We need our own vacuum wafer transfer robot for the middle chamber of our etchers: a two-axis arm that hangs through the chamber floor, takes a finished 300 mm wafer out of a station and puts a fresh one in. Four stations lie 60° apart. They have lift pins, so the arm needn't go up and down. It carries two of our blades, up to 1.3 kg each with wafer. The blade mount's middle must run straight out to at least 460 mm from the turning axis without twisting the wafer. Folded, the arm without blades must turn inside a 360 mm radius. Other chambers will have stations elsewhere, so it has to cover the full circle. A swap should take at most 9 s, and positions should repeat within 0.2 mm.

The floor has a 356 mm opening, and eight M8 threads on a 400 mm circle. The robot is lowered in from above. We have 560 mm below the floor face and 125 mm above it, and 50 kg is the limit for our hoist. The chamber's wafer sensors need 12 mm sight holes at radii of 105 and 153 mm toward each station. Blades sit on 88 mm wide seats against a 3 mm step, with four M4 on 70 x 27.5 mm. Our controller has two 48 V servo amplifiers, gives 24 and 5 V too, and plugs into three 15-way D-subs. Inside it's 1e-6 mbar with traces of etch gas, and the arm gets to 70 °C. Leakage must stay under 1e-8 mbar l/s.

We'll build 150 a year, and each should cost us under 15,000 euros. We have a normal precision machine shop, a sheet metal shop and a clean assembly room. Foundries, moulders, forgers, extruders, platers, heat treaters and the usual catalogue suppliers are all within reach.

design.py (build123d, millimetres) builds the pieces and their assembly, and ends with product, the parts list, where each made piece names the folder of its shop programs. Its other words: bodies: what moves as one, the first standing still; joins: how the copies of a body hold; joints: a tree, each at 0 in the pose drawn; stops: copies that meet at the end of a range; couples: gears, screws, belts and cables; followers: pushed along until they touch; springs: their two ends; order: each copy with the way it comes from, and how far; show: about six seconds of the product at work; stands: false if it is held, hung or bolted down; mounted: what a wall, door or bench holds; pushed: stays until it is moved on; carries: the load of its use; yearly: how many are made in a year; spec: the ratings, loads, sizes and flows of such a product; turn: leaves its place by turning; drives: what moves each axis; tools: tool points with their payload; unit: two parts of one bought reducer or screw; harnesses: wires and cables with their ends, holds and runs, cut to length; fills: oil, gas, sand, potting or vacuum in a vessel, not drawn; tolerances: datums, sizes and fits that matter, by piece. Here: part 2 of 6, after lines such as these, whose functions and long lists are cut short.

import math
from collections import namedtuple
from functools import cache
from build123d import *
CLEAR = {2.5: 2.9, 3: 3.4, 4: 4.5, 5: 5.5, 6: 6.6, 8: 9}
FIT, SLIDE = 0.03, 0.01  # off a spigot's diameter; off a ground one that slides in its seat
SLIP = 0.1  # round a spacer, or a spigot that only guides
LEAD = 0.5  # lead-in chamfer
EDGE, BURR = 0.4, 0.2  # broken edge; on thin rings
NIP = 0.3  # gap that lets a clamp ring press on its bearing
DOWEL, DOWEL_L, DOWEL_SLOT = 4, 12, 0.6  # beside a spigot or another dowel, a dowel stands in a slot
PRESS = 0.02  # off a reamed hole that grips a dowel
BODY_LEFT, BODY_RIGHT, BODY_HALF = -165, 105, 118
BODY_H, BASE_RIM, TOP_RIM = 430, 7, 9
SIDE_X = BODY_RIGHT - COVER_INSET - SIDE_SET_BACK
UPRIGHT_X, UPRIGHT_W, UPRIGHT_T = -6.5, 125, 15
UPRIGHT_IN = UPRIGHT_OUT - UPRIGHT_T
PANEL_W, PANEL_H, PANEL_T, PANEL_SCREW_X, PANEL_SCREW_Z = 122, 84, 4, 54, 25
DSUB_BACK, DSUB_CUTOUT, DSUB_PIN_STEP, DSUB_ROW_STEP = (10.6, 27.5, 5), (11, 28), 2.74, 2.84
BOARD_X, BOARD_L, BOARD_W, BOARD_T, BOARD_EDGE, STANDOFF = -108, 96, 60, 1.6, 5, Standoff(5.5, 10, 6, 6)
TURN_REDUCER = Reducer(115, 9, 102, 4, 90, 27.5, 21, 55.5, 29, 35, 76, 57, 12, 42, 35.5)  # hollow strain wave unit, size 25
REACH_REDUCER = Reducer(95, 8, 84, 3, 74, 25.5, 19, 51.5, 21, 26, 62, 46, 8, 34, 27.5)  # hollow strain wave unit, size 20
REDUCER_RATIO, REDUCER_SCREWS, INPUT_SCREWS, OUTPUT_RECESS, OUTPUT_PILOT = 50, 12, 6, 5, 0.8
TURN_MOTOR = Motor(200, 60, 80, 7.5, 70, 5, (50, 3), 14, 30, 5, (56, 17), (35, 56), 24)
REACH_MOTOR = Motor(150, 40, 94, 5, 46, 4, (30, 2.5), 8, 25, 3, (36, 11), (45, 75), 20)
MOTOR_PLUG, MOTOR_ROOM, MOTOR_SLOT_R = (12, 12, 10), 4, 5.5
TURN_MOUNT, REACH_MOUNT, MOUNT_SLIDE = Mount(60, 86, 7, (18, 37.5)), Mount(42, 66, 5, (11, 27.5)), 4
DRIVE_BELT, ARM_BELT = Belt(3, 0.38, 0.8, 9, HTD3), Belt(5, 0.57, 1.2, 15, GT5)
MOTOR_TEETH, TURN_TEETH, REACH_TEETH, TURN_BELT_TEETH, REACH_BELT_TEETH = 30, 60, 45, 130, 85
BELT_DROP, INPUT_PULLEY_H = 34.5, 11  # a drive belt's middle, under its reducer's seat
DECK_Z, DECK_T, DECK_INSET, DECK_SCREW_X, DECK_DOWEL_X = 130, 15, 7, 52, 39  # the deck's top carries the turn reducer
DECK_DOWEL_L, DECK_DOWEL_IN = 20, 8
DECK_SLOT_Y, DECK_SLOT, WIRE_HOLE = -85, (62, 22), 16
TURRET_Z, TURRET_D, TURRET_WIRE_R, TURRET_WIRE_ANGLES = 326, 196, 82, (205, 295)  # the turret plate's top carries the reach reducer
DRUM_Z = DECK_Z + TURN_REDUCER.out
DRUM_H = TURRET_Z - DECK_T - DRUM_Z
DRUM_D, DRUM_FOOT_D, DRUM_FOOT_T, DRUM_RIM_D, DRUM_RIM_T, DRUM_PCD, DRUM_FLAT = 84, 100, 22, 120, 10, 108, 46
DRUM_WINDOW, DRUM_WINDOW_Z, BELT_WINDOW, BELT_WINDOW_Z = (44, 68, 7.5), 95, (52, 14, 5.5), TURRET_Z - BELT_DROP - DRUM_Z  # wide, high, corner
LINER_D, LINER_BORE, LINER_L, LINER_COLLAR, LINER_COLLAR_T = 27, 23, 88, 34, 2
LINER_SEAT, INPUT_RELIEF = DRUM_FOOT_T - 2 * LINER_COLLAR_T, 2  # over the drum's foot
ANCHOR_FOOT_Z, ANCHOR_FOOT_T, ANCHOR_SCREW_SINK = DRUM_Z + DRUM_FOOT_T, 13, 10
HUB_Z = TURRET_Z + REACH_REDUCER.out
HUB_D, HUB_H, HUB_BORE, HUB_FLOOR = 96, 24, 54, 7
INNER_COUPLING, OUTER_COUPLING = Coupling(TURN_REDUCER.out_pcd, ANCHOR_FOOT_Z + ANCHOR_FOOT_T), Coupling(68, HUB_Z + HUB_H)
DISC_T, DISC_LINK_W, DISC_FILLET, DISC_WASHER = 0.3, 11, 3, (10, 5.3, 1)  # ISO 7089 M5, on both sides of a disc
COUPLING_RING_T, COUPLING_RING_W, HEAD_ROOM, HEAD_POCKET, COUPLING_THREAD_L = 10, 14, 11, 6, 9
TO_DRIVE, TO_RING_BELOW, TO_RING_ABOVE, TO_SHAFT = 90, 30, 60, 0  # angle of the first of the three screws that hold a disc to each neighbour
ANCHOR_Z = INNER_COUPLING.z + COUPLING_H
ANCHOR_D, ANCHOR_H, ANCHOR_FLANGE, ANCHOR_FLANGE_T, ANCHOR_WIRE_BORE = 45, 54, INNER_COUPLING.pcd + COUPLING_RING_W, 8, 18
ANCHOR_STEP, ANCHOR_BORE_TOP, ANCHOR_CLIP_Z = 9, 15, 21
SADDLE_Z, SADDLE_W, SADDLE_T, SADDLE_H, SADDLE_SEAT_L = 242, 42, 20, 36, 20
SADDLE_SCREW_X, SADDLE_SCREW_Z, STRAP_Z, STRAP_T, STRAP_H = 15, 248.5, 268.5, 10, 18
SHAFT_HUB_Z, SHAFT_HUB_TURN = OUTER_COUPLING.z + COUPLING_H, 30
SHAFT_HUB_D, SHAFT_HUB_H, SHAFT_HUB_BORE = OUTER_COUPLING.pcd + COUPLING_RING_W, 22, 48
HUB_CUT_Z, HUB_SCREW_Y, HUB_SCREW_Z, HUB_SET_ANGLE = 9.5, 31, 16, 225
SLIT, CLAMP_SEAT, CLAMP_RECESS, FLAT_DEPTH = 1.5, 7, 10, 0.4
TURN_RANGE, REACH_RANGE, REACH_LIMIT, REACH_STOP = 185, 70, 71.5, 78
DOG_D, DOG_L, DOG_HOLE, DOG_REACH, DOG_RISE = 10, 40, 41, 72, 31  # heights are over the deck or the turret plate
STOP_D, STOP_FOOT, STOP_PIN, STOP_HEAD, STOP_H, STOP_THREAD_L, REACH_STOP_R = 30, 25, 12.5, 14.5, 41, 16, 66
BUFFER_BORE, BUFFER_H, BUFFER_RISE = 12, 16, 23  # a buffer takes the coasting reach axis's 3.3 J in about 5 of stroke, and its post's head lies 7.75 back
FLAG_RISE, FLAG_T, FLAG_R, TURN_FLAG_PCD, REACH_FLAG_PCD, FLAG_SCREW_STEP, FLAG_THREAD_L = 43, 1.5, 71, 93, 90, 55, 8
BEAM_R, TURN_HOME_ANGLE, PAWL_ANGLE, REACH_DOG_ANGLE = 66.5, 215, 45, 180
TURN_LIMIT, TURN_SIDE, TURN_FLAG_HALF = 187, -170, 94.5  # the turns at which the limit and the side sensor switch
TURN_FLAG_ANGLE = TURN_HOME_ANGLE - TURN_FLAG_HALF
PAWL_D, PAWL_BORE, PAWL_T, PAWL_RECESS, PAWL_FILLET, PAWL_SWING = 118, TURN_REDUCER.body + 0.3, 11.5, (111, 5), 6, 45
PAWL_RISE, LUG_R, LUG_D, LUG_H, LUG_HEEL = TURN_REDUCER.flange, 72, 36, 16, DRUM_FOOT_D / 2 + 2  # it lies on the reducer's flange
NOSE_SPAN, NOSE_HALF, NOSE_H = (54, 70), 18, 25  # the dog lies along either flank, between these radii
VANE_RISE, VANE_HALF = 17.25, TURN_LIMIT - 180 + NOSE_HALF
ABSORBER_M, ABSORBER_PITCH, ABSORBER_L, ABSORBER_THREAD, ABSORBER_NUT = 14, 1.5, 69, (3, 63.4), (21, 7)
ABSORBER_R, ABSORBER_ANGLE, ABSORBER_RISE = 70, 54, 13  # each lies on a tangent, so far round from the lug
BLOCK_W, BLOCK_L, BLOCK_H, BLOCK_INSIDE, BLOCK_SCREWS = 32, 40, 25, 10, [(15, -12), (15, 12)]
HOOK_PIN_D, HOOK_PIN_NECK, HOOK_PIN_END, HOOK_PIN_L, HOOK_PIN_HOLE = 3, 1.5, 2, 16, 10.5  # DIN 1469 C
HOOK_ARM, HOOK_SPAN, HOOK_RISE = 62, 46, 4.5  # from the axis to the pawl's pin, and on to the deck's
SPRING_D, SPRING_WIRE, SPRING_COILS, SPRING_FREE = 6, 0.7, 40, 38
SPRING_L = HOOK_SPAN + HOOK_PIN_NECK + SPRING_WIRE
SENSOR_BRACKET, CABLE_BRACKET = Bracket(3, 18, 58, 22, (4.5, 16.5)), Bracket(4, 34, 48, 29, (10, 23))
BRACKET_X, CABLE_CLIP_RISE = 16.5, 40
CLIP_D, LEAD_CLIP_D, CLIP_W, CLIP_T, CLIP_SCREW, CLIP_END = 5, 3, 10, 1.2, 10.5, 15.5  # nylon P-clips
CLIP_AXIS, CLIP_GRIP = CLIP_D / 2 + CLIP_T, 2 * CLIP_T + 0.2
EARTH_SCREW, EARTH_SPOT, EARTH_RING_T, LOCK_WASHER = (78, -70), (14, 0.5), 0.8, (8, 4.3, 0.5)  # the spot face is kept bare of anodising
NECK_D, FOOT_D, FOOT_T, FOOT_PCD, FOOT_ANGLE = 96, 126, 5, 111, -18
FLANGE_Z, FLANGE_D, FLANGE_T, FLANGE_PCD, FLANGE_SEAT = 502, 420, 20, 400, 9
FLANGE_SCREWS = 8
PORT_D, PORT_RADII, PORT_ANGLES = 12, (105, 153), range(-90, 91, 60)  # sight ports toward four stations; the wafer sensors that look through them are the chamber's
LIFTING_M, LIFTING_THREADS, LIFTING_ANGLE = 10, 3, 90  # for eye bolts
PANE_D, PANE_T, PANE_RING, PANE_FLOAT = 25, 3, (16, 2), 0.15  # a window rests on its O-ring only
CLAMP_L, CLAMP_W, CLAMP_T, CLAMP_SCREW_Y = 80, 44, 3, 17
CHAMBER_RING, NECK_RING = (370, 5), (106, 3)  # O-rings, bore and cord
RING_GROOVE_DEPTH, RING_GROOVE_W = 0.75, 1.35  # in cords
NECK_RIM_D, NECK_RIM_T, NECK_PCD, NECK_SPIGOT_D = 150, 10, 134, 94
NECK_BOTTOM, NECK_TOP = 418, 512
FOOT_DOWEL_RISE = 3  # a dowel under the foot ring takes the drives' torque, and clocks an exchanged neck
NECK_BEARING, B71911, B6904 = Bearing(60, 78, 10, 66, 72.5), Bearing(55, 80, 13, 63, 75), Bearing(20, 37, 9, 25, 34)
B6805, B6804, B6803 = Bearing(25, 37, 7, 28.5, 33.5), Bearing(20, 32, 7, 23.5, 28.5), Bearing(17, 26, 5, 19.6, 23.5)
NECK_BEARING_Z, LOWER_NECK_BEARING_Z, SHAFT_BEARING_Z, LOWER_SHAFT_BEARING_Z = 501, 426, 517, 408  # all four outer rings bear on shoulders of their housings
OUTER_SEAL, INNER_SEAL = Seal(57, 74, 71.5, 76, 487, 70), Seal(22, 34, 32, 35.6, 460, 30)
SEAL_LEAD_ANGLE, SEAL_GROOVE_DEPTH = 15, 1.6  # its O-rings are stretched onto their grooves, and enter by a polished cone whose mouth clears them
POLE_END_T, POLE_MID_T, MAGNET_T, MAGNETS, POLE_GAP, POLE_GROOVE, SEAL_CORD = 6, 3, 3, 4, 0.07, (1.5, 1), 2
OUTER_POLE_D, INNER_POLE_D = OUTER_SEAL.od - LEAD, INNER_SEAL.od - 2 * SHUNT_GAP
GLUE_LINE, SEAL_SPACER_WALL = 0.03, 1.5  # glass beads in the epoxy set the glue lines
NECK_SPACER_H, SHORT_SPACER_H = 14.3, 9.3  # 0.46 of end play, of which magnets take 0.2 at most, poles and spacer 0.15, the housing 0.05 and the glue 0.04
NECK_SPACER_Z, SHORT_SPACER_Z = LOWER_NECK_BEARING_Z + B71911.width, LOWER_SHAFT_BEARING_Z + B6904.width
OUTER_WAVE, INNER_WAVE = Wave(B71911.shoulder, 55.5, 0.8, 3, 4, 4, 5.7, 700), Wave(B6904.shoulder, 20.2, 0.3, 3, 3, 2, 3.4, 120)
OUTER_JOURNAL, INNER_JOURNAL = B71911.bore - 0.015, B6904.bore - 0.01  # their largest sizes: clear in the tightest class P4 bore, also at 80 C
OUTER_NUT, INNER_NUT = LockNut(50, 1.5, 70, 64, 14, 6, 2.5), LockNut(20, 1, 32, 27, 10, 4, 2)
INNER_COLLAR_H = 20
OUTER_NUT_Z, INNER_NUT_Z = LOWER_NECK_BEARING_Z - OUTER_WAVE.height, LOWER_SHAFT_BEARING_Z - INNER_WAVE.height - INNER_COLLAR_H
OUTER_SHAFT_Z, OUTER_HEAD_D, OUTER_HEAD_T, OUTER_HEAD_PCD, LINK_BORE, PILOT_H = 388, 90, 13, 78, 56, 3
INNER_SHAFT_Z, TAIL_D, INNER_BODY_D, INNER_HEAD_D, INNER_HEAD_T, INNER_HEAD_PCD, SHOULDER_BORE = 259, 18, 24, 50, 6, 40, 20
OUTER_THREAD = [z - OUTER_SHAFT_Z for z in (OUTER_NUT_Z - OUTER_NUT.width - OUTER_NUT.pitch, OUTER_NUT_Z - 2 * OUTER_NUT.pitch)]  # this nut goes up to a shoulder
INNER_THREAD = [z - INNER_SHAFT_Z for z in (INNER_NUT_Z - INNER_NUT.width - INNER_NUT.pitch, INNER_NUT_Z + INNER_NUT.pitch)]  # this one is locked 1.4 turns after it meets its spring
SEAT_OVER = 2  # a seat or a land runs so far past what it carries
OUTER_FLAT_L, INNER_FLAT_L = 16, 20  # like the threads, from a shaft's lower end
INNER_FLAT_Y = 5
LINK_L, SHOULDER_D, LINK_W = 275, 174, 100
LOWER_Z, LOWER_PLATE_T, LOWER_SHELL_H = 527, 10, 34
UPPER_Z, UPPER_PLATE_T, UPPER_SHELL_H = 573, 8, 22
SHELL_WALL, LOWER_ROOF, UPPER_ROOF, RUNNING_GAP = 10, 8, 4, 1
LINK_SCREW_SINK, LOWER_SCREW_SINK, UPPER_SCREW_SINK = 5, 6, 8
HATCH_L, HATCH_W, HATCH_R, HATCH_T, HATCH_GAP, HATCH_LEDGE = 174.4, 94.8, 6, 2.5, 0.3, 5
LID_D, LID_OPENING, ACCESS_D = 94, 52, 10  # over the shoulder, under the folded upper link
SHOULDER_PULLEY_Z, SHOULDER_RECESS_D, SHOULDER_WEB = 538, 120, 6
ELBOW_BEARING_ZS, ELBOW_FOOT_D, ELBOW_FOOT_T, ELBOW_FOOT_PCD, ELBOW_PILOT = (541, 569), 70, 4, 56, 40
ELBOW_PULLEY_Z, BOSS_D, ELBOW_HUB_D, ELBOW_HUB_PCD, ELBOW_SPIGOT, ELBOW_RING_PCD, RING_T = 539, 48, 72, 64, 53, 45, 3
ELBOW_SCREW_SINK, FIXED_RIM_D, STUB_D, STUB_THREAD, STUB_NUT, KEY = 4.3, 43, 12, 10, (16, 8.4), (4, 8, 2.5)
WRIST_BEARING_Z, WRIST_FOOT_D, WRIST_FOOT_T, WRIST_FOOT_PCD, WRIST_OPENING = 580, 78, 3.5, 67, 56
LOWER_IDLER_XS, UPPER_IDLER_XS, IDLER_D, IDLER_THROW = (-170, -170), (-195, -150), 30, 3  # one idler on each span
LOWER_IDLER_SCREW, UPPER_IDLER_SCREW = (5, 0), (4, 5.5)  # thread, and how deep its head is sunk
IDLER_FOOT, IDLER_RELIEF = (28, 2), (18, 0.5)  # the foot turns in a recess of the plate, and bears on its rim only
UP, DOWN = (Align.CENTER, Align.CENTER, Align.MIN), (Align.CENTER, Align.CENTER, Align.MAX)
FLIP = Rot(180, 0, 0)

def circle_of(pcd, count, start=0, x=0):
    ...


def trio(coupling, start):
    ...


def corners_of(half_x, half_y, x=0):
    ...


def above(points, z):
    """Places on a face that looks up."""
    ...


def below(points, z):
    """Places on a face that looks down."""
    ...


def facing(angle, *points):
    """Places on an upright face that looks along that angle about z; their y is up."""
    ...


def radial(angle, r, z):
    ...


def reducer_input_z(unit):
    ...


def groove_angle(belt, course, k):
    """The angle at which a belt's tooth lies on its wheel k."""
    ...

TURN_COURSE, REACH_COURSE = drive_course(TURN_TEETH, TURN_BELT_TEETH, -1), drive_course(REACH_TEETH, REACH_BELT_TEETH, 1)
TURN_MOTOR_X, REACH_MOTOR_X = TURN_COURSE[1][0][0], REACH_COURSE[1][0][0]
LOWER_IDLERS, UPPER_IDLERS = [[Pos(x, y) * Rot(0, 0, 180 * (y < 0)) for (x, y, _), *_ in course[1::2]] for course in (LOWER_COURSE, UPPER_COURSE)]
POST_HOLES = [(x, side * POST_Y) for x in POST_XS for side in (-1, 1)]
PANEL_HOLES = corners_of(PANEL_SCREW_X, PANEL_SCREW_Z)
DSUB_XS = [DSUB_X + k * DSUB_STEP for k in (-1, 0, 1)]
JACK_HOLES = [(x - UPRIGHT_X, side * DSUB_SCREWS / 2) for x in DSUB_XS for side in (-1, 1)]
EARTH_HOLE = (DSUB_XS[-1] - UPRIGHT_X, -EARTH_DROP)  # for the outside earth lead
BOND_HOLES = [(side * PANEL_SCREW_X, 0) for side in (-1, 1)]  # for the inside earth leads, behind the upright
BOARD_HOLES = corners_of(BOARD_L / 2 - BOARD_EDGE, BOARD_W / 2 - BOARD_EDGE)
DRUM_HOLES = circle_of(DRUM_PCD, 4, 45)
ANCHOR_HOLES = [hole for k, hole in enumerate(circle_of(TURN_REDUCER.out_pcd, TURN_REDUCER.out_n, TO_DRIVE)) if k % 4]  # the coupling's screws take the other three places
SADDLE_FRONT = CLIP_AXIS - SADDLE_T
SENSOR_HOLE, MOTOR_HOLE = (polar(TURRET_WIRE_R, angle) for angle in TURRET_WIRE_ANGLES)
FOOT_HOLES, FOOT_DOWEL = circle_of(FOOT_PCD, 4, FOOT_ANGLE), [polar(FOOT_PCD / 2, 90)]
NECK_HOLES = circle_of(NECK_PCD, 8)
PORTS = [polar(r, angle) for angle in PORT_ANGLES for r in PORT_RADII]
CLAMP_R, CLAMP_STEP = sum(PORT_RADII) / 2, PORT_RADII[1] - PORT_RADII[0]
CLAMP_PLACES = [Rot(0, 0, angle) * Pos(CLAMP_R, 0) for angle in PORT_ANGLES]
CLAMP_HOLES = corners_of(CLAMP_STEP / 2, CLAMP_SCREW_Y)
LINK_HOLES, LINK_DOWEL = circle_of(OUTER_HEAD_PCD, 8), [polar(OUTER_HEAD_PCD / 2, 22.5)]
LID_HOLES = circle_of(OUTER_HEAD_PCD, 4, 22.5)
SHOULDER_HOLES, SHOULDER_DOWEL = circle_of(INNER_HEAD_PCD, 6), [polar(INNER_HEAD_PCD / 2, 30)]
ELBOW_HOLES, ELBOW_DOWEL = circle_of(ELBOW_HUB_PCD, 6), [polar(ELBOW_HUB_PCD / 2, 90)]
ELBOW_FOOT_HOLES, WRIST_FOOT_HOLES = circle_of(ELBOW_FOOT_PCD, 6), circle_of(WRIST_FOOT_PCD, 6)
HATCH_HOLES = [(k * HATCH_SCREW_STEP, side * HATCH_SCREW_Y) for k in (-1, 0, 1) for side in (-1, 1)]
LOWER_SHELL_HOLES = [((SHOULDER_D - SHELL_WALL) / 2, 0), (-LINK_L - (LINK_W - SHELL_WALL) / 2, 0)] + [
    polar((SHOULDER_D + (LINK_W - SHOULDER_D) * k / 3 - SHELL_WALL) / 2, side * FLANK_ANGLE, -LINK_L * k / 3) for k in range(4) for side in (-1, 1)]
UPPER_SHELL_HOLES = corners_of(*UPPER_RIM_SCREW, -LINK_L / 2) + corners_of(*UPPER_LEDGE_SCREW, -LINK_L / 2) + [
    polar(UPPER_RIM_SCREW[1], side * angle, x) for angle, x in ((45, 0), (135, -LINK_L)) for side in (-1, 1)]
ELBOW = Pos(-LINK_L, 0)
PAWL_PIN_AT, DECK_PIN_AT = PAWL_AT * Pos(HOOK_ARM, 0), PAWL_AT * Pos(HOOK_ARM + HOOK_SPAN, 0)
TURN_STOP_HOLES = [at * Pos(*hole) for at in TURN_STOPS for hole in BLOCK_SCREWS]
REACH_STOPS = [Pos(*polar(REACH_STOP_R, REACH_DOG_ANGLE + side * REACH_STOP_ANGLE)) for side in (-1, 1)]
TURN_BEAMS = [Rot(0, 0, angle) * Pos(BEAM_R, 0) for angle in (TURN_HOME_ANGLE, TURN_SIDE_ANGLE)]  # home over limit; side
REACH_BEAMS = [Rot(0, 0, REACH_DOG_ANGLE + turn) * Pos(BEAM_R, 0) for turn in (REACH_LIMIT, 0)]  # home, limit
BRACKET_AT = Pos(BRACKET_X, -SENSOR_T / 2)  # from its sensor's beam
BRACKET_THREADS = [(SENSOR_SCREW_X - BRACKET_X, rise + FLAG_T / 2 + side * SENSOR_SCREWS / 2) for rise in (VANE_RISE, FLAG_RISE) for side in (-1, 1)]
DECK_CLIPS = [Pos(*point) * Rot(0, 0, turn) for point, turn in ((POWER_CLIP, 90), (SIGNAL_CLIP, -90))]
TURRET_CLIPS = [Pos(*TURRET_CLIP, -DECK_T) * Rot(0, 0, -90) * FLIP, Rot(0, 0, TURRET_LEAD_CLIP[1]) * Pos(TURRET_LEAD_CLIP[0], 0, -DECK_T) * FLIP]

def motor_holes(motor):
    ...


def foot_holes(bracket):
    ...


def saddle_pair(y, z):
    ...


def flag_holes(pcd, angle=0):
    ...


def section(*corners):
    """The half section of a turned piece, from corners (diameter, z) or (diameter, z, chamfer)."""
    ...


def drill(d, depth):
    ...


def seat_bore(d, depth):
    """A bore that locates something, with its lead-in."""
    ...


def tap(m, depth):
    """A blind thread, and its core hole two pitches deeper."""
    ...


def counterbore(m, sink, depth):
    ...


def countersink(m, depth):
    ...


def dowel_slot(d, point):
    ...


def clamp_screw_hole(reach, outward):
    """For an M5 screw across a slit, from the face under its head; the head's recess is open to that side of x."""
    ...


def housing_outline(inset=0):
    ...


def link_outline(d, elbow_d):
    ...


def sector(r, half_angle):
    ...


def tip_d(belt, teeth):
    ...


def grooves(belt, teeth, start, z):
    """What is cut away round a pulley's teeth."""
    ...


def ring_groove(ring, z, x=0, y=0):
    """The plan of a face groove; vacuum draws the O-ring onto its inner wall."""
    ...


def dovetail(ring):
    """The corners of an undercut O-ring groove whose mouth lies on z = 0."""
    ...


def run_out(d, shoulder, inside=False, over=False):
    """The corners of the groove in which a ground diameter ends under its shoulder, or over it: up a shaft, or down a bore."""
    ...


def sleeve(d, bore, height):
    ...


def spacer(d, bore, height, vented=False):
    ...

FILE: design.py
def make_connector_panel():
    """Its front lies on z = 0."""
    with BuildPart() as panel:
        with BuildSketch():
            RectangleRounded(PANEL_W, PANEL_H, 3)
            with Locations([(x - UPRIGHT_X, 0) for x in DSUB_XS]):
                RectangleRounded(*DSUB_CUTOUT, 2, mode=Mode.SUBTRACT)
        extrude(amount=-PANEL_T)
        with Locations(JACK_HOLES):
            drill(3, PANEL_T)
        with Locations(EARTH_HOLE, *BOND_HOLES):
            drill(4, PANEL_T)
        with Locations(PANEL_HOLES):
            drill(CLEAR[4], PANEL_T)
    return panel.part


def make_sensor_board():
    with BuildPart() as board:
        Box(BOARD_L, BOARD_W, BOARD_T, align=UP)
        with Locations(above(BOARD_HOLES, BOARD_T)):
            drill(3.2, BOARD_T)
    return board.part


def angle_bracket(size, threads):
    """The upright leg's face lies on y = 0, and the foot runs toward -y."""
    t = size.t
    with BuildPart() as bracket:
        with BuildSketch(Plane.YZ) as profile:
            Polygon((0, 0), (0, size.height), (-t, size.height), (-t, t), (-size.foot, t), (-size.foot, 0), align=None)
            fillet(profile.vertices().sort_by_distance((-t, t, 0))[0], t)
            fillet(profile.vertices().sort_by_distance((0, 0, 0))[0], 2 * t)
        extrude(amount=size.width / 2, both=True)
        with Locations(above(foot_holes(size), t)):
            drill(CLEAR[3], t)
        with Locations(facing(90, *[(x, 0, z) for x, z in threads])):
            drill(t, t)
    return bracket.part


def make_sensor_bracket():
    """Takes a sensor at the height of a flag, and one at that of the pawl's vane."""
    return angle_bracket(SENSOR_BRACKET, BRACKET_THREADS)


def make_cable_bracket():
    return angle_bracket(CABLE_BRACKET, [(-CLIP_SCREW, CABLE_CLIP_RISE)])


# ---------------------------------------------------------------- turn and reach drives

def drive_plate(outline, unit, motor, mount, motor_x, stops, beams):
    """A plate under z = 0 that seats a reducer, with a slot for its motor and holes for stops and sensor brackets."""
    slot = motor.square + MOTOR_ROOM
    slot_x = motor_x + math.copysign(slot / 2, motor_x)
    with BuildPart() as plate:
        with BuildSketch():
            add(outline)
            with Locations((slot_x, 0)):
                RectangleRounded(2 * slot, slot, MOTOR_SLOT_R, mode=Mode.SUBTRACT)
        extrude(amount=-DECK_T)
        drill(unit.body, DECK_T)
        chamfer(plate.edges().filter_by(Plane.XY), EDGE)
        with Locations(circle_of(unit.pcd, REDUCER_SCREWS)):
            drill(unit.m, DECK_T)
        with Locations(corners_of(*mount.screws, motor_x)):
            drill(4, DECK_T)
        with Locations([at * Pos(0, 0, -DECK_T) * FLIP for at in stops]):
            counterbore(8, CLEAR[8], DECK_T)
        with Locations([at * BRACKET_AT for at in beams]), Locations(foot_holes(SENSOR_BRACKET)):
            tap(3, 7.5)
    return plate.part


def make_deck():
    with BuildSketch() as outline:
        add(housing_outline(DECK_INSET))
        Rectangle(-2 * BODY_LEFT, 2 * UPRIGHT_IN, mode=Mode.INTERSECT)
        split(bisect_by=Plane.YZ.offset(SIDE_X - DECK_INSET), keep=Keep.BOTTOM)  # clears the side cover's screws
        with Locations((UPRIGHT_X, DECK_SLOT_Y)):  # the connectors' wires pass here
            SlotOverall(*DECK_SLOT, mode=Mode.SUBTRACT)
    with BuildPart() as deck:
        add(drive_plate(outline.sketch, TURN_REDUCER, TURN_MOTOR, TURN_MOUNT, TURN_MOTOR_X, TURN_STOP_HOLES, TURN_BEAMS))
        with Locations(POST_HOLES):
            drill(CLEAR[5], DECK_T)
        with Locations(DECK_PIN_AT):
            drill(HOOK_PIN_D, HOOK_PIN_HOLE)
        with Locations(*[at * Pos(CLIP_SCREW, 0) for at in DECK_CLIPS], EARTH_SCREW):
            drill(4, DECK_T)
        with Locations(EARTH_SCREW):
            drill(*EARTH_SPOT)
        for side in (-1, 1):
            with Locations(facing(side * 90, (UPRIGHT_X, side * UPRIGHT_IN, -DECK_T / 2))):
                with GridLocations(2 * DECK_SCREW_X, 0, 2, 1):
                    tap(5, 12.5)
                with GridLocations(2 * DECK_DOWEL_X, 0, 2, 1):
                    drill(DOWEL - PRESS, DECK_DOWEL_IN + DOWEL / 2)
    return deck.part


def make_turret_plate():
    with BuildSketch() as outline:
        Circle(TURRET_D / 2)
        with Locations(SENSOR_HOLE, MOTOR_HOLE):
            Circle(WIRE_HOLE / 2, mode=Mode.SUBTRACT)
    with BuildPart() as plate:
        add(drive_plate(outline.sketch, REACH_REDUCER, REACH_MOTOR, REACH_MOUNT, REACH_MOTOR_X, REACH_STOPS, REACH_BEAMS))
        with Locations(DRUM_HOLES):
            counterbore(6, CLEAR[6], DECK_T)
        with Locations(TURRET_CLIPS), Locations((CLIP_SCREW, 0)):
            drill(4, DECK_T)
    return plate.part


def motor_mount(motor, size):
    """Hangs under z = 0; its slots set the belt's tension."""
    with BuildPart() as mount:
        with BuildSketch():
            RectangleRounded(size.length, size.width, 5)
            with Locations(corners_of(*size.screws)):
                SlotCenterToCenter(MOUNT_SLIDE, CLEAR[4], mode=Mode.SUBTRACT)
        extrude(amount=-size.t)
        seat_bore(motor.spigot[0], size.t)
        with Locations(motor_holes(motor)):
            drill(motor.m, size.t)
    return mount.part


def make_motor_mount():
    return motor_mount(REACH_MOTOR, REACH_MOUNT)


def make_turn_motor_mount():
    return motor_mount(TURN_MOTOR, TURN_MOUNT)


def input_pulley(unit, teeth, course):
    """Centred on the reducer's input end; z = 0 is the belt's middle."""
    top = INPUT_PULLEY_H / 2
    with BuildPart() as pulley:
        Cylinder(tip_d(DRIVE_BELT, teeth) / 2, INPUT_PULLEY_H)
        extrude(grooves(DRIVE_BELT, teeth, groove_angle(DRIVE_BELT, course, 0), -top), INPUT_PULLEY_H, mode=Mode.SUBTRACT)
        with Locations((0, 0, top)):
            seat_bore(unit.in_d, top - BELT_DROP - reducer_input_z(unit))
            drill(unit.bore, INPUT_PULLEY_H)
        with Locations(above(circle_of(unit.in_pcd, INPUT_SCREWS), top)):
            drill(CLEAR[3], INPUT_PULLEY_H)
    return pulley.part


def make_turn_pulley():
    return input_pulley(TURN_REDUCER, TURN_TEETH, TURN_COURSE)


def make_reach_pulley():
    return input_pulley(REACH_REDUCER, REACH_TEETH, REACH_COURSE)


def make_turret_drum():
    """Stands on the turn reducer's output; the reach reducer's body centres its top."""
    pilot, relief = TURN_REDUCER.shaft + OUTPUT_RECESS - FIT, TURN_REDUCER.shaft + 1.5
    floor, rim, bore = DRUM_FOOT_T, DRUM_H - DRUM_RIM_T, REACH_REDUCER.body
    with BuildPart() as drum:
        revolve(section((relief, -OUTPUT_PILOT), (pilot, -OUTPUT_PILOT, NIP), (pilot, 0), (DRUM_FOOT_D, 0, EDGE), (DRUM_FOOT_D, floor, EDGE),
                        (DRUM_D, floor), (DRUM_D, rim), (DRUM_RIM_D, rim, EDGE), (DRUM_RIM_D, DRUM_H, EDGE), (bore, DRUM_H, LEAD), (bore, floor),
                        (LINER_COLLAR, floor), (LINER_COLLAR, LINER_SEAT), (LINER_D, LINER_SEAT), (LINER_D, INPUT_RELIEF), (relief, INPUT_RELIEF)))
        with Locations((DRUM_FLAT, 0, rim)):  # clears the motor mount
            Box(DRUM_D, DRUM_RIM_D, DRUM_RIM_T, align=(Align.MIN, Align.CENTER, Align.MIN), mode=Mode.SUBTRACT)
        with BuildSketch(Plane.XZ), Locations((0, DRUM_WINDOW_Z)):  # for the wires, and the anchor's saddle and strap
            RectangleRounded(*DRUM_WINDOW)
        extrude(amount=DRUM_D, both=True, mode=Mode.SUBTRACT)
        with BuildSketch(Plane.YZ), Locations((0, BELT_WINDOW_Z)):
            RectangleRounded(*BELT_WINDOW)
        extrude(amount=DRUM_D, mode=Mode.SUBTRACT)
        with Locations(above(ANCHOR_HOLES, floor)):
            drill(CLEAR[4], floor)
        with Locations(above(DRUM_HOLES, DRUM_H)):
            drill(6, DRUM_RIM_T)
        with Locations(below(flag_holes(TURN_FLAG_PCD, TURN_FLAG_ANGLE), 0)):
            drill(CLEAR[3], floor - FLAG_THREAD_L)
            drill(3, floor)
        with Locations(radial(PAWL_ANGLE + 180, DOG_REACH, DECK_Z + DOG_RISE - DRUM_Z)):
            drill(DOG_D - PRESS, DOG_HOLE)
    return drum.part


def make_cable_liner():
    """Keeps the wires off the turn reducer's spinning bore; its collar stands on z = 0. A new turn belt goes on when their two plugs below it are parted."""
    top, end = LINER_COLLAR_T, LINER_COLLAR_T - LINER_L
    with BuildPart() as liner:
        revolve(section((LINER_BORE, end, 0.8), (LINER_D - SLIP, end, LEAD), (LINER_D - SLIP, 0), (LINER_COLLAR - 1, 0), (LINER_COLLAR - 1, top), (LINER_BORE, top, 0.8)))
    return liner.part


def coupling_seat(coupling, z):
    """On the face that drives a coupling: the threads for its lower disc, and room for the heads of that disc's other screws."""
    with Locations(above(trio(coupling, TO_DRIVE), z)):
        tap(5, COUPLING_THREAD_L)
    with Locations(above(trio(coupling, TO_RING_BELOW), z)):
        drill(HEAD_ROOM, HEAD_POCKET)


def disc(coupling):
    """Six straight links, with a hole on +x."""
    across = coupling.pcd / 2 * math.cos(math.radians(30))
    with BuildPart() as part:
        with BuildSketch() as links:
            RegularPolygon(across + DISC_LINK_W / 2, 6, major_radius=False)
            fillet(links.vertices(), DISC_LINK_W / 2)
            RegularPolygon(across - DISC_LINK_W / 2, 6, major_radius=False, mode=Mode.SUBTRACT)
            fillet(links.vertices(Select.LAST), DISC_FILLET)
            with PolarLocations(coupling.pcd / 2, 6):
                Circle(DISC_WASHER[1] / 2, mode=Mode.SUBTRACT)
        extrude(amount=DISC_T)
    return part.part


def make_inner_disc():
    return disc(INNER_COUPLING)


def make_outer_disc():
    return disc(OUTER_COUPLING)


def coupling_ring(coupling):
    with BuildPart() as ring:
        add(spacer(coupling.pcd + COUPLING_RING_W, coupling.pcd - COUPLING_RING_W, COUPLING_RING_T))
        with Locations(trio(coupling, TO_RING_BELOW) + trio(coupling, TO_RING_ABOVE)):
            Hole(5 / 2)
        with Locations(trio(coupling, TO_DRIVE) + trio(coupling, TO_SHAFT)):
            Hole(HEAD_ROOM / 2)
    return ring.part


def make_inner_coupling_ring():
    return coupling_ring(INNER_COUPLING)


def make_outer_coupling_ring():
    return coupling_ring(OUTER_COUPLING)


def make_anchor_foot():
    """Clamps the drum to the turn reducer, shuts the liner in, and carries the inner shaft's coupling."""
    pilot, low = LINER_COLLAR - FIT, SLIP - LINER_COLLAR_T
    with BuildPart() as foot:
        revolve(section((ANCHOR_WIRE_BORE, low, 1), (pilot, low, LEAD), (pilot, 0), (ANCHOR_FLANGE, 0, EDGE), (ANCHOR_FLANGE, ANCHOR_FOOT_T, EDGE), (ANCHOR_WIRE_BORE, ANCHOR_FOOT_T, 1)))
        with Locations(above(ANCHOR_HOLES, ANCHOR_FOOT_T)):
            counterbore(4, ANCHOR_SCREW_SINK, ANCHOR_FOOT_T)
        coupling_seat(INNER_COUPLING, ANCHOR_FOOT_T)
    return foot.part


def make_shaft_anchor():
    """Keeps the inner shaft from turning on the turret. Its flat face carries the saddle, and lets the wires reach the axis."""
    with BuildPart() as anchor:
        revolve(section((ANCHOR_WIRE_BORE, 0, 1), (ANCHOR_FLANGE, 0, EDGE), (ANCHOR_FLANGE, ANCHOR_FLANGE_T, EDGE),
                        (ANCHOR_D, ANCHOR_FLANGE_T), (ANCHOR_D, ANCHOR_H, EDGE), (0, ANCHOR_H), (0, ANCHOR_BORE_TOP), (ANCHOR_WIRE_BORE, ANCHOR_BORE_TOP)))
        with Locations((0, CLIP_AXIS, ANCHOR_STEP)):
            Box(ANCHOR_D, ANCHOR_D, ANCHOR_H, align=(Align.CENTER, Align.MAX, Align.MIN), mode=Mode.SUBTRACT)
        with Locations(saddle_pair(CLIP_AXIS, SADDLE_SCREW_Z - ANCHOR_Z)):
            drill(6, ANCHOR_D / 2)
        with Locations(facing(-90, (CLIP_SCREW, CLIP_AXIS, ANCHOR_CLIP_Z))):
            tap(4, 9)
        with Locations(below(trio(INNER_COUPLING, TO_SHAFT), 0)):
            drill(5, ANCHOR_FLANGE_T)
        with Locations(below(trio(INNER_COUPLING, TO_RING_ABOVE), 0)):
            drill(HEAD_ROOM, ANCHOR_FLANGE_T)
    return anchor.part


def saddle_seat():
    with BuildSketch() as seat, Locations((0, CLIP_AXIS)):
        SlotCenterToCenter(2 * CLIP_AXIS, TAIL_D, rotation=90)
    return seat.sketch


def make_anchor_saddle():
    """Bridges the gap between the anchor and the inner shaft. With saddle and strap off, the reach belt passes through that gap."""
    with BuildPart() as saddle:
        with BuildSketch(), Locations((0, CLIP_AXIS)):
            RectangleRounded(SADDLE_W, SADDLE_T, LEAD, align=(Align.CENTER, Align.MAX))
        extrude(amount=SADDLE_H)
        extrude(Pos(0, 0, SADDLE_H) * saddle_seat(), -SADDLE_SEAT_L, mode=Mode.SUBTRACT)
        with Locations(saddle_pair(SADDLE_FRONT, SADDLE_SCREW_Z - SADDLE_Z) + saddle_pair(SADDLE_FRONT, STRAP_Z - SADDLE_Z)):
            drill(CLEAR[6], SADDLE_T)
    return saddle.part


def make_anchor_strap():
    """Presses the inner shaft into the saddle. It lies on the shaft's flat, y = 0, so the shaft can't turn, and goes back to the same angle."""
    with BuildPart() as strap:
        with BuildSketch(Plane.XZ):
            RectangleRounded(SADDLE_W, STRAP_H, 3)
        extrude(amount=-STRAP_T)
        with Locations(saddle_pair(0, 0)):
            drill(6, STRAP_T)
    return strap.part


def make_drive_hub():
    """Stands on the reach reducer's output, and carries the outer shaft's coupling."""
    pilot, relief = REACH_REDUCER.shaft + OUTPUT_RECESS - FIT, REACH_REDUCER.shaft + 1.5
    with BuildPart() as hub:
        revolve(section((relief, -OUTPUT_PILOT), (pilot, -OUTPUT_PILOT, NIP), (pilot, 0), (HUB_D, 0, EDGE), (HUB_D, HUB_H, EDGE), (HUB_BORE, HUB_H, EDGE),
                        (HUB_BORE, HUB_FLOOR), (relief, HUB_FLOOR)))
        coupling_seat(OUTER_COUPLING, HUB_H)
        with Locations(above(circle_of(REACH_REDUCER.out_pcd, REACH_REDUCER.out_n), HUB_FLOOR)):
            drill(CLEAR[4], HUB_FLOOR)
        with Locations(above(flag_holes(REACH_FLAG_PCD, REACH_DOG_ANGLE)[::2], HUB_H)):
            tap(3, FLAG_THREAD_L)
        with Locations(radial(REACH_DOG_ANGLE, DOG_REACH, TURRET_Z + DOG_RISE - HUB_Z)):
            drill(DOG_D - PRESS, DOG_HOLE)
    return hub.part


def make_shaft_hub():
    """Stands on the coupling's upper disc, and clamps the outer shaft at the height at which the discs lie flat."""
    with BuildPart() as hub:
        revolve(section((SHAFT_HUB_BORE, 0, EDGE), (SHAFT_HUB_D, 0, EDGE), (SHAFT_HUB_D, SHAFT_HUB_H, EDGE), (SHAFT_HUB_BORE, SHAFT_HUB_H, 1)))
        with Locations((0, 0, HUB_CUT_Z)):  # two jaws
            Box(SHAFT_HUB_D, SHAFT_HUB_D, SLIT, align=(Align.CENTER, Align.MIN, Align.MAX), mode=Mode.SUBTRACT)
            Box(SLIT, SHAFT_HUB_D, SHAFT_HUB_H, align=(Align.CENTER, Align.MIN, Align.MIN), mode=Mode.SUBTRACT)
        with Locations(facing(180, (-CLAMP_SEAT, HUB_SCREW_Y, HUB_SCREW_Z))):
            clamp_screw_hole(SHAFT_HUB_D / 2, -1)
        with Locations(radial(HUB_SET_ANGLE, SHAFT_HUB_D / 2, HUB_SCREW_Z)):
            drill(5, SHAFT_HUB_D / 2)
        with Locations(below(trio(OUTER_COUPLING, TO_SHAFT - SHAFT_HUB_TURN), 0)):
            tap(5, HUB_CUT_Z)
        with Locations(trio(OUTER_COUPLING, TO_RING_ABOVE - SHAFT_HUB_TURN)):
            Hole(HEAD_ROOM / 2)
    return hub.part


def flag(half_angle, bore, holes):
    with BuildPart() as part:
        extrude(sector(FLAG_R, half_angle), FLAG_T)
        Hole((bore + LEAD) / 2)
        with Locations(above(holes, FLAG_T)):
            drill(CLEAR[3], FLAG_T)
    return part.part


def make_turn_flag():
    """Darkens the home sensor from home to past the positive limit. Its far end comes round again at -171 degrees, where the side sensor overrules it."""
    return flag(TURN_FLAG_HALF, DRUM_D + LEAD, flag_holes(TURN_FLAG_PCD))


def make_reach_flag():
    """Its edge is home; it leaves the limit sensor at either end of the range."""
    return flag(REACH_LIMIT, SHAFT_HUB_D, flag_holes(REACH_FLAG_PCD)[::2])


def make_stop_post():
    """The buffer is stretched over its head."""
    neck = BUFFER_RISE + BUFFER_H
    with BuildPart() as post:
        revolve(section((0, 0), (STOP_FOOT, 0, EDGE), (STOP_FOOT, BUFFER_RISE), (STOP_PIN, BUFFER_RISE), (STOP_PIN, neck), (STOP_HEAD, neck), (STOP_HEAD, STOP_H, LEAD), (0, STOP_H)))
        with Locations(FLIP):
            tap(8, STOP_THREAD_L)
    return post.part


def make_stop_buffer():
    return sleeve(STOP_D, BUFFER_BORE, BUFFER_H)


def make_stop_block():
    """Holds a shock absorber along y; its end is the pawl's fixed stop."""
    with BuildPart() as block:
        with BuildSketch(), Locations((BLOCK_W / 2 - BLOCK_INSIDE, 0)):
            RectangleRounded(BLOCK_W, BLOCK_L, 1)
        extrude(amount=BLOCK_H)
        with Locations(facing(90, (0, BLOCK_L / 2, ABSORBER_RISE))):
            drill(ABSORBER_M, BLOCK_L)
        with Locations(below(BLOCK_SCREWS, 0)):
            tap(8, STOP_THREAD_L)
    return block.part


def pawl_plan(vane):
    with BuildSketch() as plan:
        Circle(PAWL_D / 2)
        with Locations((LUG_R, 0)):
            Circle(LUG_D / 2)
        if vane:
            add(sector(FLAG_R, VANE_HALF), rotation=TURN_HOME_ANGLE - PAWL_ANGLE)
        fillet([corner for corner in plan.vertices() if math.hypot(corner.X, corner.Y) < PAWL_D / 2 + FIT], PAWL_FILLET)
    return plan.sketch


def make_stop_pawl():
    """Turns, greased, on the turn reducer's body, shut in by the drum's foot. The dog pushes its nose; its round lug meets an absorber squarely
    all through the stroke, and its vane works the limit and the side sensor."""
    flank = [(Rot(0, 0, NOSE_HALF) * Pos(r, -DOG_D / 2)).position for r in NOSE_SPAN]
    with BuildPart() as pawl:
        extrude(pawl_plan(vane=False), PAWL_T)
        extrude(Pos(0, 0, VANE_RISE - PAWL_RISE) * pawl_plan(vane=True), FLAG_T)
        with BuildSketch():
            add(pawl_plan(vane=False))
            split(bisect_by=Plane.YZ.offset(LUG_HEEL))
        extrude(amount=LUG_H)
        with BuildSketch() as nose:
            Polygon(*[(point.X, -point.Y) for point in flank], *[(point.X, point.Y) for point in flank[::-1]], align=None)
            fillet(nose.vertices(), 1)
        extrude(amount=NOSE_H)
        Hole(PAWL_BORE / 2)
        with Locations(FLIP):
            drill(*PAWL_RECESS)  # over the reducer's screws
            with Locations((HOOK_ARM, 0)):
                drill(HOOK_PIN_D, HOOK_PIN_HOLE)
    return pawl.part


def make_pawl_spring():
    """Pulls the pawl back to the middle when the dog leaves it, which clears the limit and the side sensor."""
    bore, eye = SPRING_D - 2 * SPRING_WIRE, (SPRING_L - HOOK_SPAN) / 2
    with BuildPart() as spring:
        add(sleeve(SPRING_D, bore, SPRING_L))
        with Locations(facing(90, (0, 0, eye), (0, 0, SPRING_L - eye))):  # the pins pass through its hooks
            Hole(bore / 2)
    return spring.part


# ---------------------------------------------------------------- feedthrough and flange

def stepped_bore(top, upper, upper_z, seal, lower, spacer_z, bottom, zero):
    """The corners down a seal's housing: the upper bearing goes in from above, the seal and the lower bearing from below."""
    cone = (seal.mouth - seal.od) / 2 / math.tan(math.radians(SEAL_LEAD_ANGLE))
    corners = [(upper.od, top, LEAD), *run_out(upper.od, upper_z, inside=True, over=True), (seal.lip, upper_z), (seal.lip, seal.top), *run_out(seal.od, seal.top, inside=True),
               (seal.od, spacer_z + cone), (seal.mouth, spacer_z), *run_out(lower.od, spacer_z, inside=True), (lower.od, bottom, 1)]
    return [(d, z - zero, *broken) for d, z, *broken in corners]

def make_neck():
    """The seal housing; its foot ring stands on z = 0."""
    low, seat, top = NECK_BOTTOM - BODY_H, FLANGE_Z - BODY_H, NECK_TOP - BODY_H
    bore = stepped_bore(NECK_TOP, NECK_BEARING, NECK_BEARING_Z, OUTER_SEAL, B71911, NECK_SPACER_Z, NECK_BOTTOM, BODY_H)
    with BuildPart() as neck:
        revolve(section((NECK_SPIGOT_D - FIT, low, LEAD), (NECK_SPIGOT_D - FIT, 0), (FOOT_D, 0, EDGE), (FOOT_D, FOOT_T, LEAD),
                        (NECK_D, FOOT_T), (NECK_D, seat - NECK_RIM_T), (NECK_RIM_D, seat - NECK_RIM_T, LEAD), (NECK_RIM_D, seat, EDGE), (NECK_D - SLIP, seat),
                        (NECK_D - SLIP, top, 1), *bore))
        extrude(ring_groove(NECK_RING, seat), -RING_GROOVE_DEPTH * NECK_RING[1], mode=Mode.SUBTRACT)
        with Locations(above(FOOT_HOLES, FOOT_T)):
            drill(CLEAR[4], FOOT_T)
        extrude(dowel_slot(DOWEL, *FOOT_DOWEL), FOOT_DOWEL_RISE + LEAD, mode=Mode.SUBTRACT)
        with Locations(above(NECK_HOLES, seat)):
            drill(CLEAR[6], NECK_RIM_T)
    return neck.part


def make_outer_shaft():
    """It grows by steps from the tail up, so that no bearing passes over the seal's land, and thread and lower seat pass the poles in a guard sleeve."""
    level = lambda z: z - OUTER_SHAFT_Z
    tail, relief, journal, (start, end) = SHAFT_HUB_BORE - FIT, OUTER_NUT.d - 1.5 * OUTER_NUT.pitch, OUTER_JOURNAL, OUTER_THREAD
    land, land_end = level(NECK_SPACER_Z) + SEAT_OVER, level(NECK_BEARING_Z) - SEAT_OVER
    shoulder, seat = level(NECK_BEARING_Z + NECK_BEARING.width), level(LOWER_Z)
    bore = stepped_bore(LOWER_Z + PILOT_H, B6805, SHAFT_BEARING_Z, INNER_SEAL, B6904, SHORT_SPACER_Z, OUTER_SHAFT_Z, OUTER_SHAFT_Z)
    with BuildPart() as shaft:
        revolve(section((tail, 0, LEAD), (tail, start), (OUTER_NUT.d, start + 1), (OUTER_NUT.d, end), (relief, end), (relief, level(OUTER_NUT_Z)),
                        (journal, level(OUTER_NUT_Z), LEAD), (journal, land), (OUTER_SEAL.land, land + SEAT_OVER), (OUTER_SEAL.land, land_end),
                        (NECK_BEARING.bore, land_end, LEAD), *run_out(NECK_BEARING.bore, shoulder), (NECK_BEARING.shoulder, shoulder),
                        (NECK_BEARING.shoulder, seat - OUTER_HEAD_T), (OUTER_HEAD_D, seat - OUTER_HEAD_T, EDGE), (OUTER_HEAD_D, seat, EDGE),
                        (LINK_BORE - FIT, seat), (LINK_BORE - FIT, seat + PILOT_H, LEAD), *bore))
        with Locations(radial(SHAFT_HUB_TURN + HUB_SET_ANGLE, SHAFT_HUB_BORE / 2 - FLAT_DEPTH, 0)):  # flat for the set screw
            Box(SHAFT_HUB_BORE, 2 * OUTER_FLAT_L, 2, align=UP, mode=Mode.SUBTRACT)
        with Locations(above(LINK_HOLES, seat)):
            drill(5, OUTER_HEAD_T)
        with Locations(above(LINK_DOWEL, seat)):
            drill(DOWEL - PRESS, OUTER_HEAD_T)
    return shaft.part


def make_inner_shaft():
    """Stepped like the outer one."""
    level = lambda z: z - INNER_SHAFT_Z
    relief, journal, (start, end) = INNER_NUT.d - 1.5 * INNER_NUT.pitch, INNER_JOURNAL, INNER_THREAD
    land, land_end, body_end = level(SHORT_SPACER_Z) + SEAT_OVER, level(INNER_SEAL.top) + SEAT_OVER, level(SHAFT_BEARING_Z) - SEAT_OVER
    shoulder, seat, pilot = level(SHAFT_BEARING_Z + B6805.width), level(SHOULDER_PULLEY_Z), SHOULDER_BORE - FIT
    with BuildPart() as shaft:
        revolve(section((0, 0), (TAIL_D - FIT, 0, 1), (TAIL_D - FIT, start), (INNER_NUT.d, start + 1), (INNER_NUT.d, end), (relief, end), (relief, end + 2 * INNER_NUT.pitch),
                        (journal, end + 2 * INNER_NUT.pitch, LEAD), (journal, land), (INNER_SEAL.land, land + SEAT_OVER), (INNER_SEAL.land, land_end),
                        (INNER_BODY_D, land_end + SEAT_OVER), (INNER_BODY_D, body_end), (B6805.bore, body_end + 1), *run_out(B6805.bore, shoulder),
                        (B6805.shoulder, shoulder), (B6805.shoulder, seat - INNER_HEAD_T), (INNER_HEAD_D, seat - INNER_HEAD_T, EDGE), (INNER_HEAD_D, seat, EDGE),
                        (pilot, seat), (pilot, seat + PILOT_H, LEAD), (0, seat + PILOT_H)))
        with Locations(radial(90, INNER_FLAT_Y, 0)):  # flat for the anchor's strap
            Box(TAIL_D, 2 * INNER_FLAT_L, TAIL_D, align=UP, mode=Mode.SUBTRACT)
        with Locations(above(SHOULDER_HOLES, seat)):
            drill(4, INNER_HEAD_T)
        with Locations(above(SHOULDER_DOWEL, seat)):
            drill(DOWEL - PRESS, INNER_HEAD_T)
    return shaft.part


def seal_ring(seal):
    """Bore and cord of the O-ring as it is stretched round an end pole."""
    return seal.od - 2 * SEAL_GROOVE_DEPTH, SEAL_CORD


def pole_ring(d, seal, thickness, tips):
    """Each tip holds a ring of magnetic fluid in its gap to the shaft. The ground end rings centre the seal, and carry its O-rings;
    the middle ones are centred by their bores, on the mandrel on which it is glued up."""
    bore, (width, depth) = seal.land + 2 * POLE_GAP, POLE_GROOVE
    with BuildPart() as ring:
        revolve(section((bore, 0), (d, 0, NIP), (d, thickness, NIP), (bore, thickness)))
        with Locations([(0, 0, k * (thickness + width) / tips) for k in range(1, tips)]):
            drill(bore + 2 * depth, width)
        if thickness == POLE_END_T:
            with BuildSketch(Plane.XZ), Locations((seal.od / 2, thickness / 2)):
                Rectangle(2 * SEAL_GROOVE_DEPTH, RING_GROOVE_W * SEAL_CORD)
            revolve(mode=Mode.SUBTRACT)
    return ring.part


def make_outer_end_pole():
    return pole_ring(OUTER_SEAL.od - SLIDE, OUTER_SEAL, POLE_END_T, 3)


def make_outer_middle_pole():
    return pole_ring(OUTER_POLE_D, OUTER_SEAL, POLE_MID_T, 2)


def make_inner_end_pole():
    return pole_ring(INNER_SEAL.od - SLIDE, INNER_SEAL, POLE_END_T, 3)


def make_inner_middle_pole():
    return pole_ring(INNER_POLE_D, INNER_SEAL, POLE_MID_T, 2)


def seal_spacer(seal, height):
    """Stands on the lower bearing, and keeps the seal up while the chamber is vented."""
    return spacer(seal.od - SLIP, seal.od - 2 * SEAL_SPACER_WALL, height)


def make_neck_spacer():
    return seal_spacer(OUTER_SEAL, NECK_SPACER_H)


def make_short_spacer():
    return seal_spacer(INNER_SEAL, SHORT_SPACER_H)


def make_inner_collar():
    return spacer(INNER_WAVE.od + 1, B6904.bore + SLIP, INNER_COLLAR_H)


def make_chamber_flange():
    """Its underside, z = 0, seals on the chamber's floor."""
    with BuildPart() as flange:
        revolve(section((NECK_D, 0, LEAD), (FLANGE_D, 0, LEAD), (FLANGE_D, FLANGE_T, LEAD), (NECK_D, FLANGE_T, LEAD)))
        revolve(section(*dovetail(CHAMBER_RING)), mode=Mode.SUBTRACT)
        with Locations(above(circle_of(FLANGE_PCD, FLANGE_SCREWS, 180 / FLANGE_SCREWS), FLANGE_T)):
            counterbore(8, FLANGE_SEAT, FLANGE_T)
        with Locations(above(circle_of(FLANGE_PCD, LIFTING_THREADS, LIFTING_ANGLE), FLANGE_T)):
            drill(LIFTING_M, FLANGE_T)
        with Locations(below(PORTS, 0)):
            drill(PORT_D, FLANGE_T)
            drill(PANE_D + LEAD, PANE_T + PANE_FLOAT)
        for port in PORTS:
            extrude(ring_groove(PANE_RING, PANE_T, *port), RING_GROOVE_DEPTH * PANE_RING[1], mode=Mode.SUBTRACT)
        with Locations(CLAMP_PLACES), Locations(below(CLAMP_HOLES, 0)):
            tap(3, 6.5)
        with Locations(below(NECK_HOLES, 0)):
            tap(6, 12)
    return flange.part


def make_window_clamp():
    with BuildPart() as clamp:
        with BuildSketch():
            RectangleRounded(CLAMP_L, CLAMP_W, 6)
        extrude(amount=-CLAMP_T)
        with GridLocations(CLAMP_STEP, 0, 2, 1):
            drill(PANE_RING[0], CLAMP_T)
        with Locations(CLAMP_HOLES):
            drill(CLEAR[3], CLAMP_T)
    return clamp.part


# ---------------------------------------------------------------- arm

def idler_seats(idlers, m, thickness):
    with Locations(idlers), Locations((IDLER_THROW, 0, thickness)):
        drill(*IDLER_FOOT)
        drill(m, thickness)


def make_lower_link_plate():
    with BuildPart() as plate:
        extrude(link_outline(SHOULDER_D, LINK_W), LOWER_PLATE_T)
        Hole(LINK_BORE / 2)
        chamfer(plate.edges().filter_by(Plane.XY), EDGE)
        with Locations(above(LINK_HOLES, LOWER_PLATE_T)):
            counterbore(5, LINK_SCREW_SINK, LOWER_PLATE_T)
        extrude(dowel_slot(DOWEL, *LINK_DOWEL), LOWER_PLATE_T, mode=Mode.SUBTRACT)
        with Locations(ELBOW * FLIP):
            drill(ELBOW_FOOT_D + LEAD, ELBOW_FOOT_T)
            with Locations((0, 0, -ELBOW_FOOT_T)):
                seat_bore(ELBOW_PILOT, LOWER_PLATE_T)
            with Locations(ELBOW_FOOT_HOLES):
                drill(4, LOWER_PLATE_T)
        idler_seats(LOWER_IDLERS, LOWER_IDLER_SCREW[0], LOWER_PLATE_T)
        with Locations(above(LOWER_SHELL_HOLES, LOWER_PLATE_T)):
            drill(3, LOWER_PLATE_T)
    return plate.part


def hatch_recess():
    with BuildSketch() as recess, Locations((-LINK_L / 2, 0)):
        RectangleRounded(HATCH_L + 2 * HATCH_GAP, HATCH_W + 2 * HATCH_GAP, HATCH_R + HATCH_GAP)
    return recess.sketch


def hatch_opening():
    with BuildSketch() as opening, Locations((-LINK_L / 2, 0)):
        RectangleRounded(HATCH_L - 2 * HATCH_LEDGE, LINK_W - 2 * SHELL_WALL, HATCH_R)
    return opening.sketch


def hatch_seat(roof):
    """Here a link's belt is plucked, and its idlers are set."""
    extrude(Pos(0, 0, roof) * hatch_recess(), -HATCH_T, mode=Mode.SUBTRACT)
    extrude(hatch_opening(), roof, mode=Mode.SUBTRACT)
    with Locations((-LINK_L / 2, 0)), Locations(above(HATCH_HOLES, roof - HATCH_T)):
        tap(2.5, 6.5)


def make_lower_link_shell():
    with BuildPart() as shell:
        extrude(link_outline(SHOULDER_D, LINK_W), LOWER_SHELL_H)
        chamfer(shell.edges().filter_by(Plane.XY), EDGE)
        extrude(link_outline(SHOULDER_D - 2 * SHELL_WALL, LINK_W - 2 * SHELL_WALL), LOWER_SHELL_H - LOWER_ROOF, mode=Mode.SUBTRACT)
        with Locations(ELBOW):
            Hole(ELBOW_HUB_D / 2 + RUNNING_GAP)
        hatch_seat(LOWER_SHELL_H)  # the folded upper link hides this hatch
        with Locations((0, 0, LOWER_SHELL_H)):
            drill(LID_D + 2 * HATCH_GAP, HATCH_T)
            drill(LID_OPENING, LOWER_ROOF)
            with Locations(LINK_HOLES):
                drill(ACCESS_D, LOWER_ROOF)
            with Locations(LID_HOLES):
                drill(2.5, LOWER_ROOF)
        with Locations(above(LOWER_SHELL_HOLES, LOWER_SHELL_H)):
            counterbore(3, LOWER_SCREW_SINK, LOWER_SHELL_H)
    return shell.part


def make_shoulder_lid():
    """At 45 degrees of reach it lies open, and under it all screws that hold the arm to the two shafts: the arm comes off whole."""
    with BuildPart() as lid:
        Cylinder(LID_D / 2, HATCH_T, align=UP)
        with Locations(above(LID_HOLES, HATCH_T)):
            countersink(2.5, HATCH_T)
    return lid.part


def make_upper_link_plate():
    with BuildPart() as plate:
        extrude(link_outline(LINK_W, LINK_W), UPPER_PLATE_T)
        with Locations(ELBOW):
            Hole(ELBOW_SPIGOT / 2)
        chamfer(plate.edges().filter_by(Plane.XY), EDGE)
        with Locations(ELBOW), Locations(above(ELBOW_HOLES, UPPER_PLATE_T)):
            counterbore(4, ELBOW_SCREW_SINK, UPPER_PLATE_T)
        extrude(ELBOW * dowel_slot(DOWEL, *ELBOW_DOWEL), UPPER_PLATE_T, mode=Mode.SUBTRACT)
        with Locations(FLIP):
            drill(WRIST_OPENING, UPPER_PLATE_T)
            seat_bore(WRIST_FOOT_D, WRIST_FOOT_T)
            with Locations(WRIST_FOOT_HOLES):
                drill(3, UPPER_PLATE_T)
        idler_seats(UPPER_IDLERS, UPPER_IDLER_SCREW[0], UPPER_PLATE_T)
        with Locations(above(UPPER_SHELL_HOLES, UPPER_PLATE_T)):
            drill(3, UPPER_PLATE_T)
    return plate.part
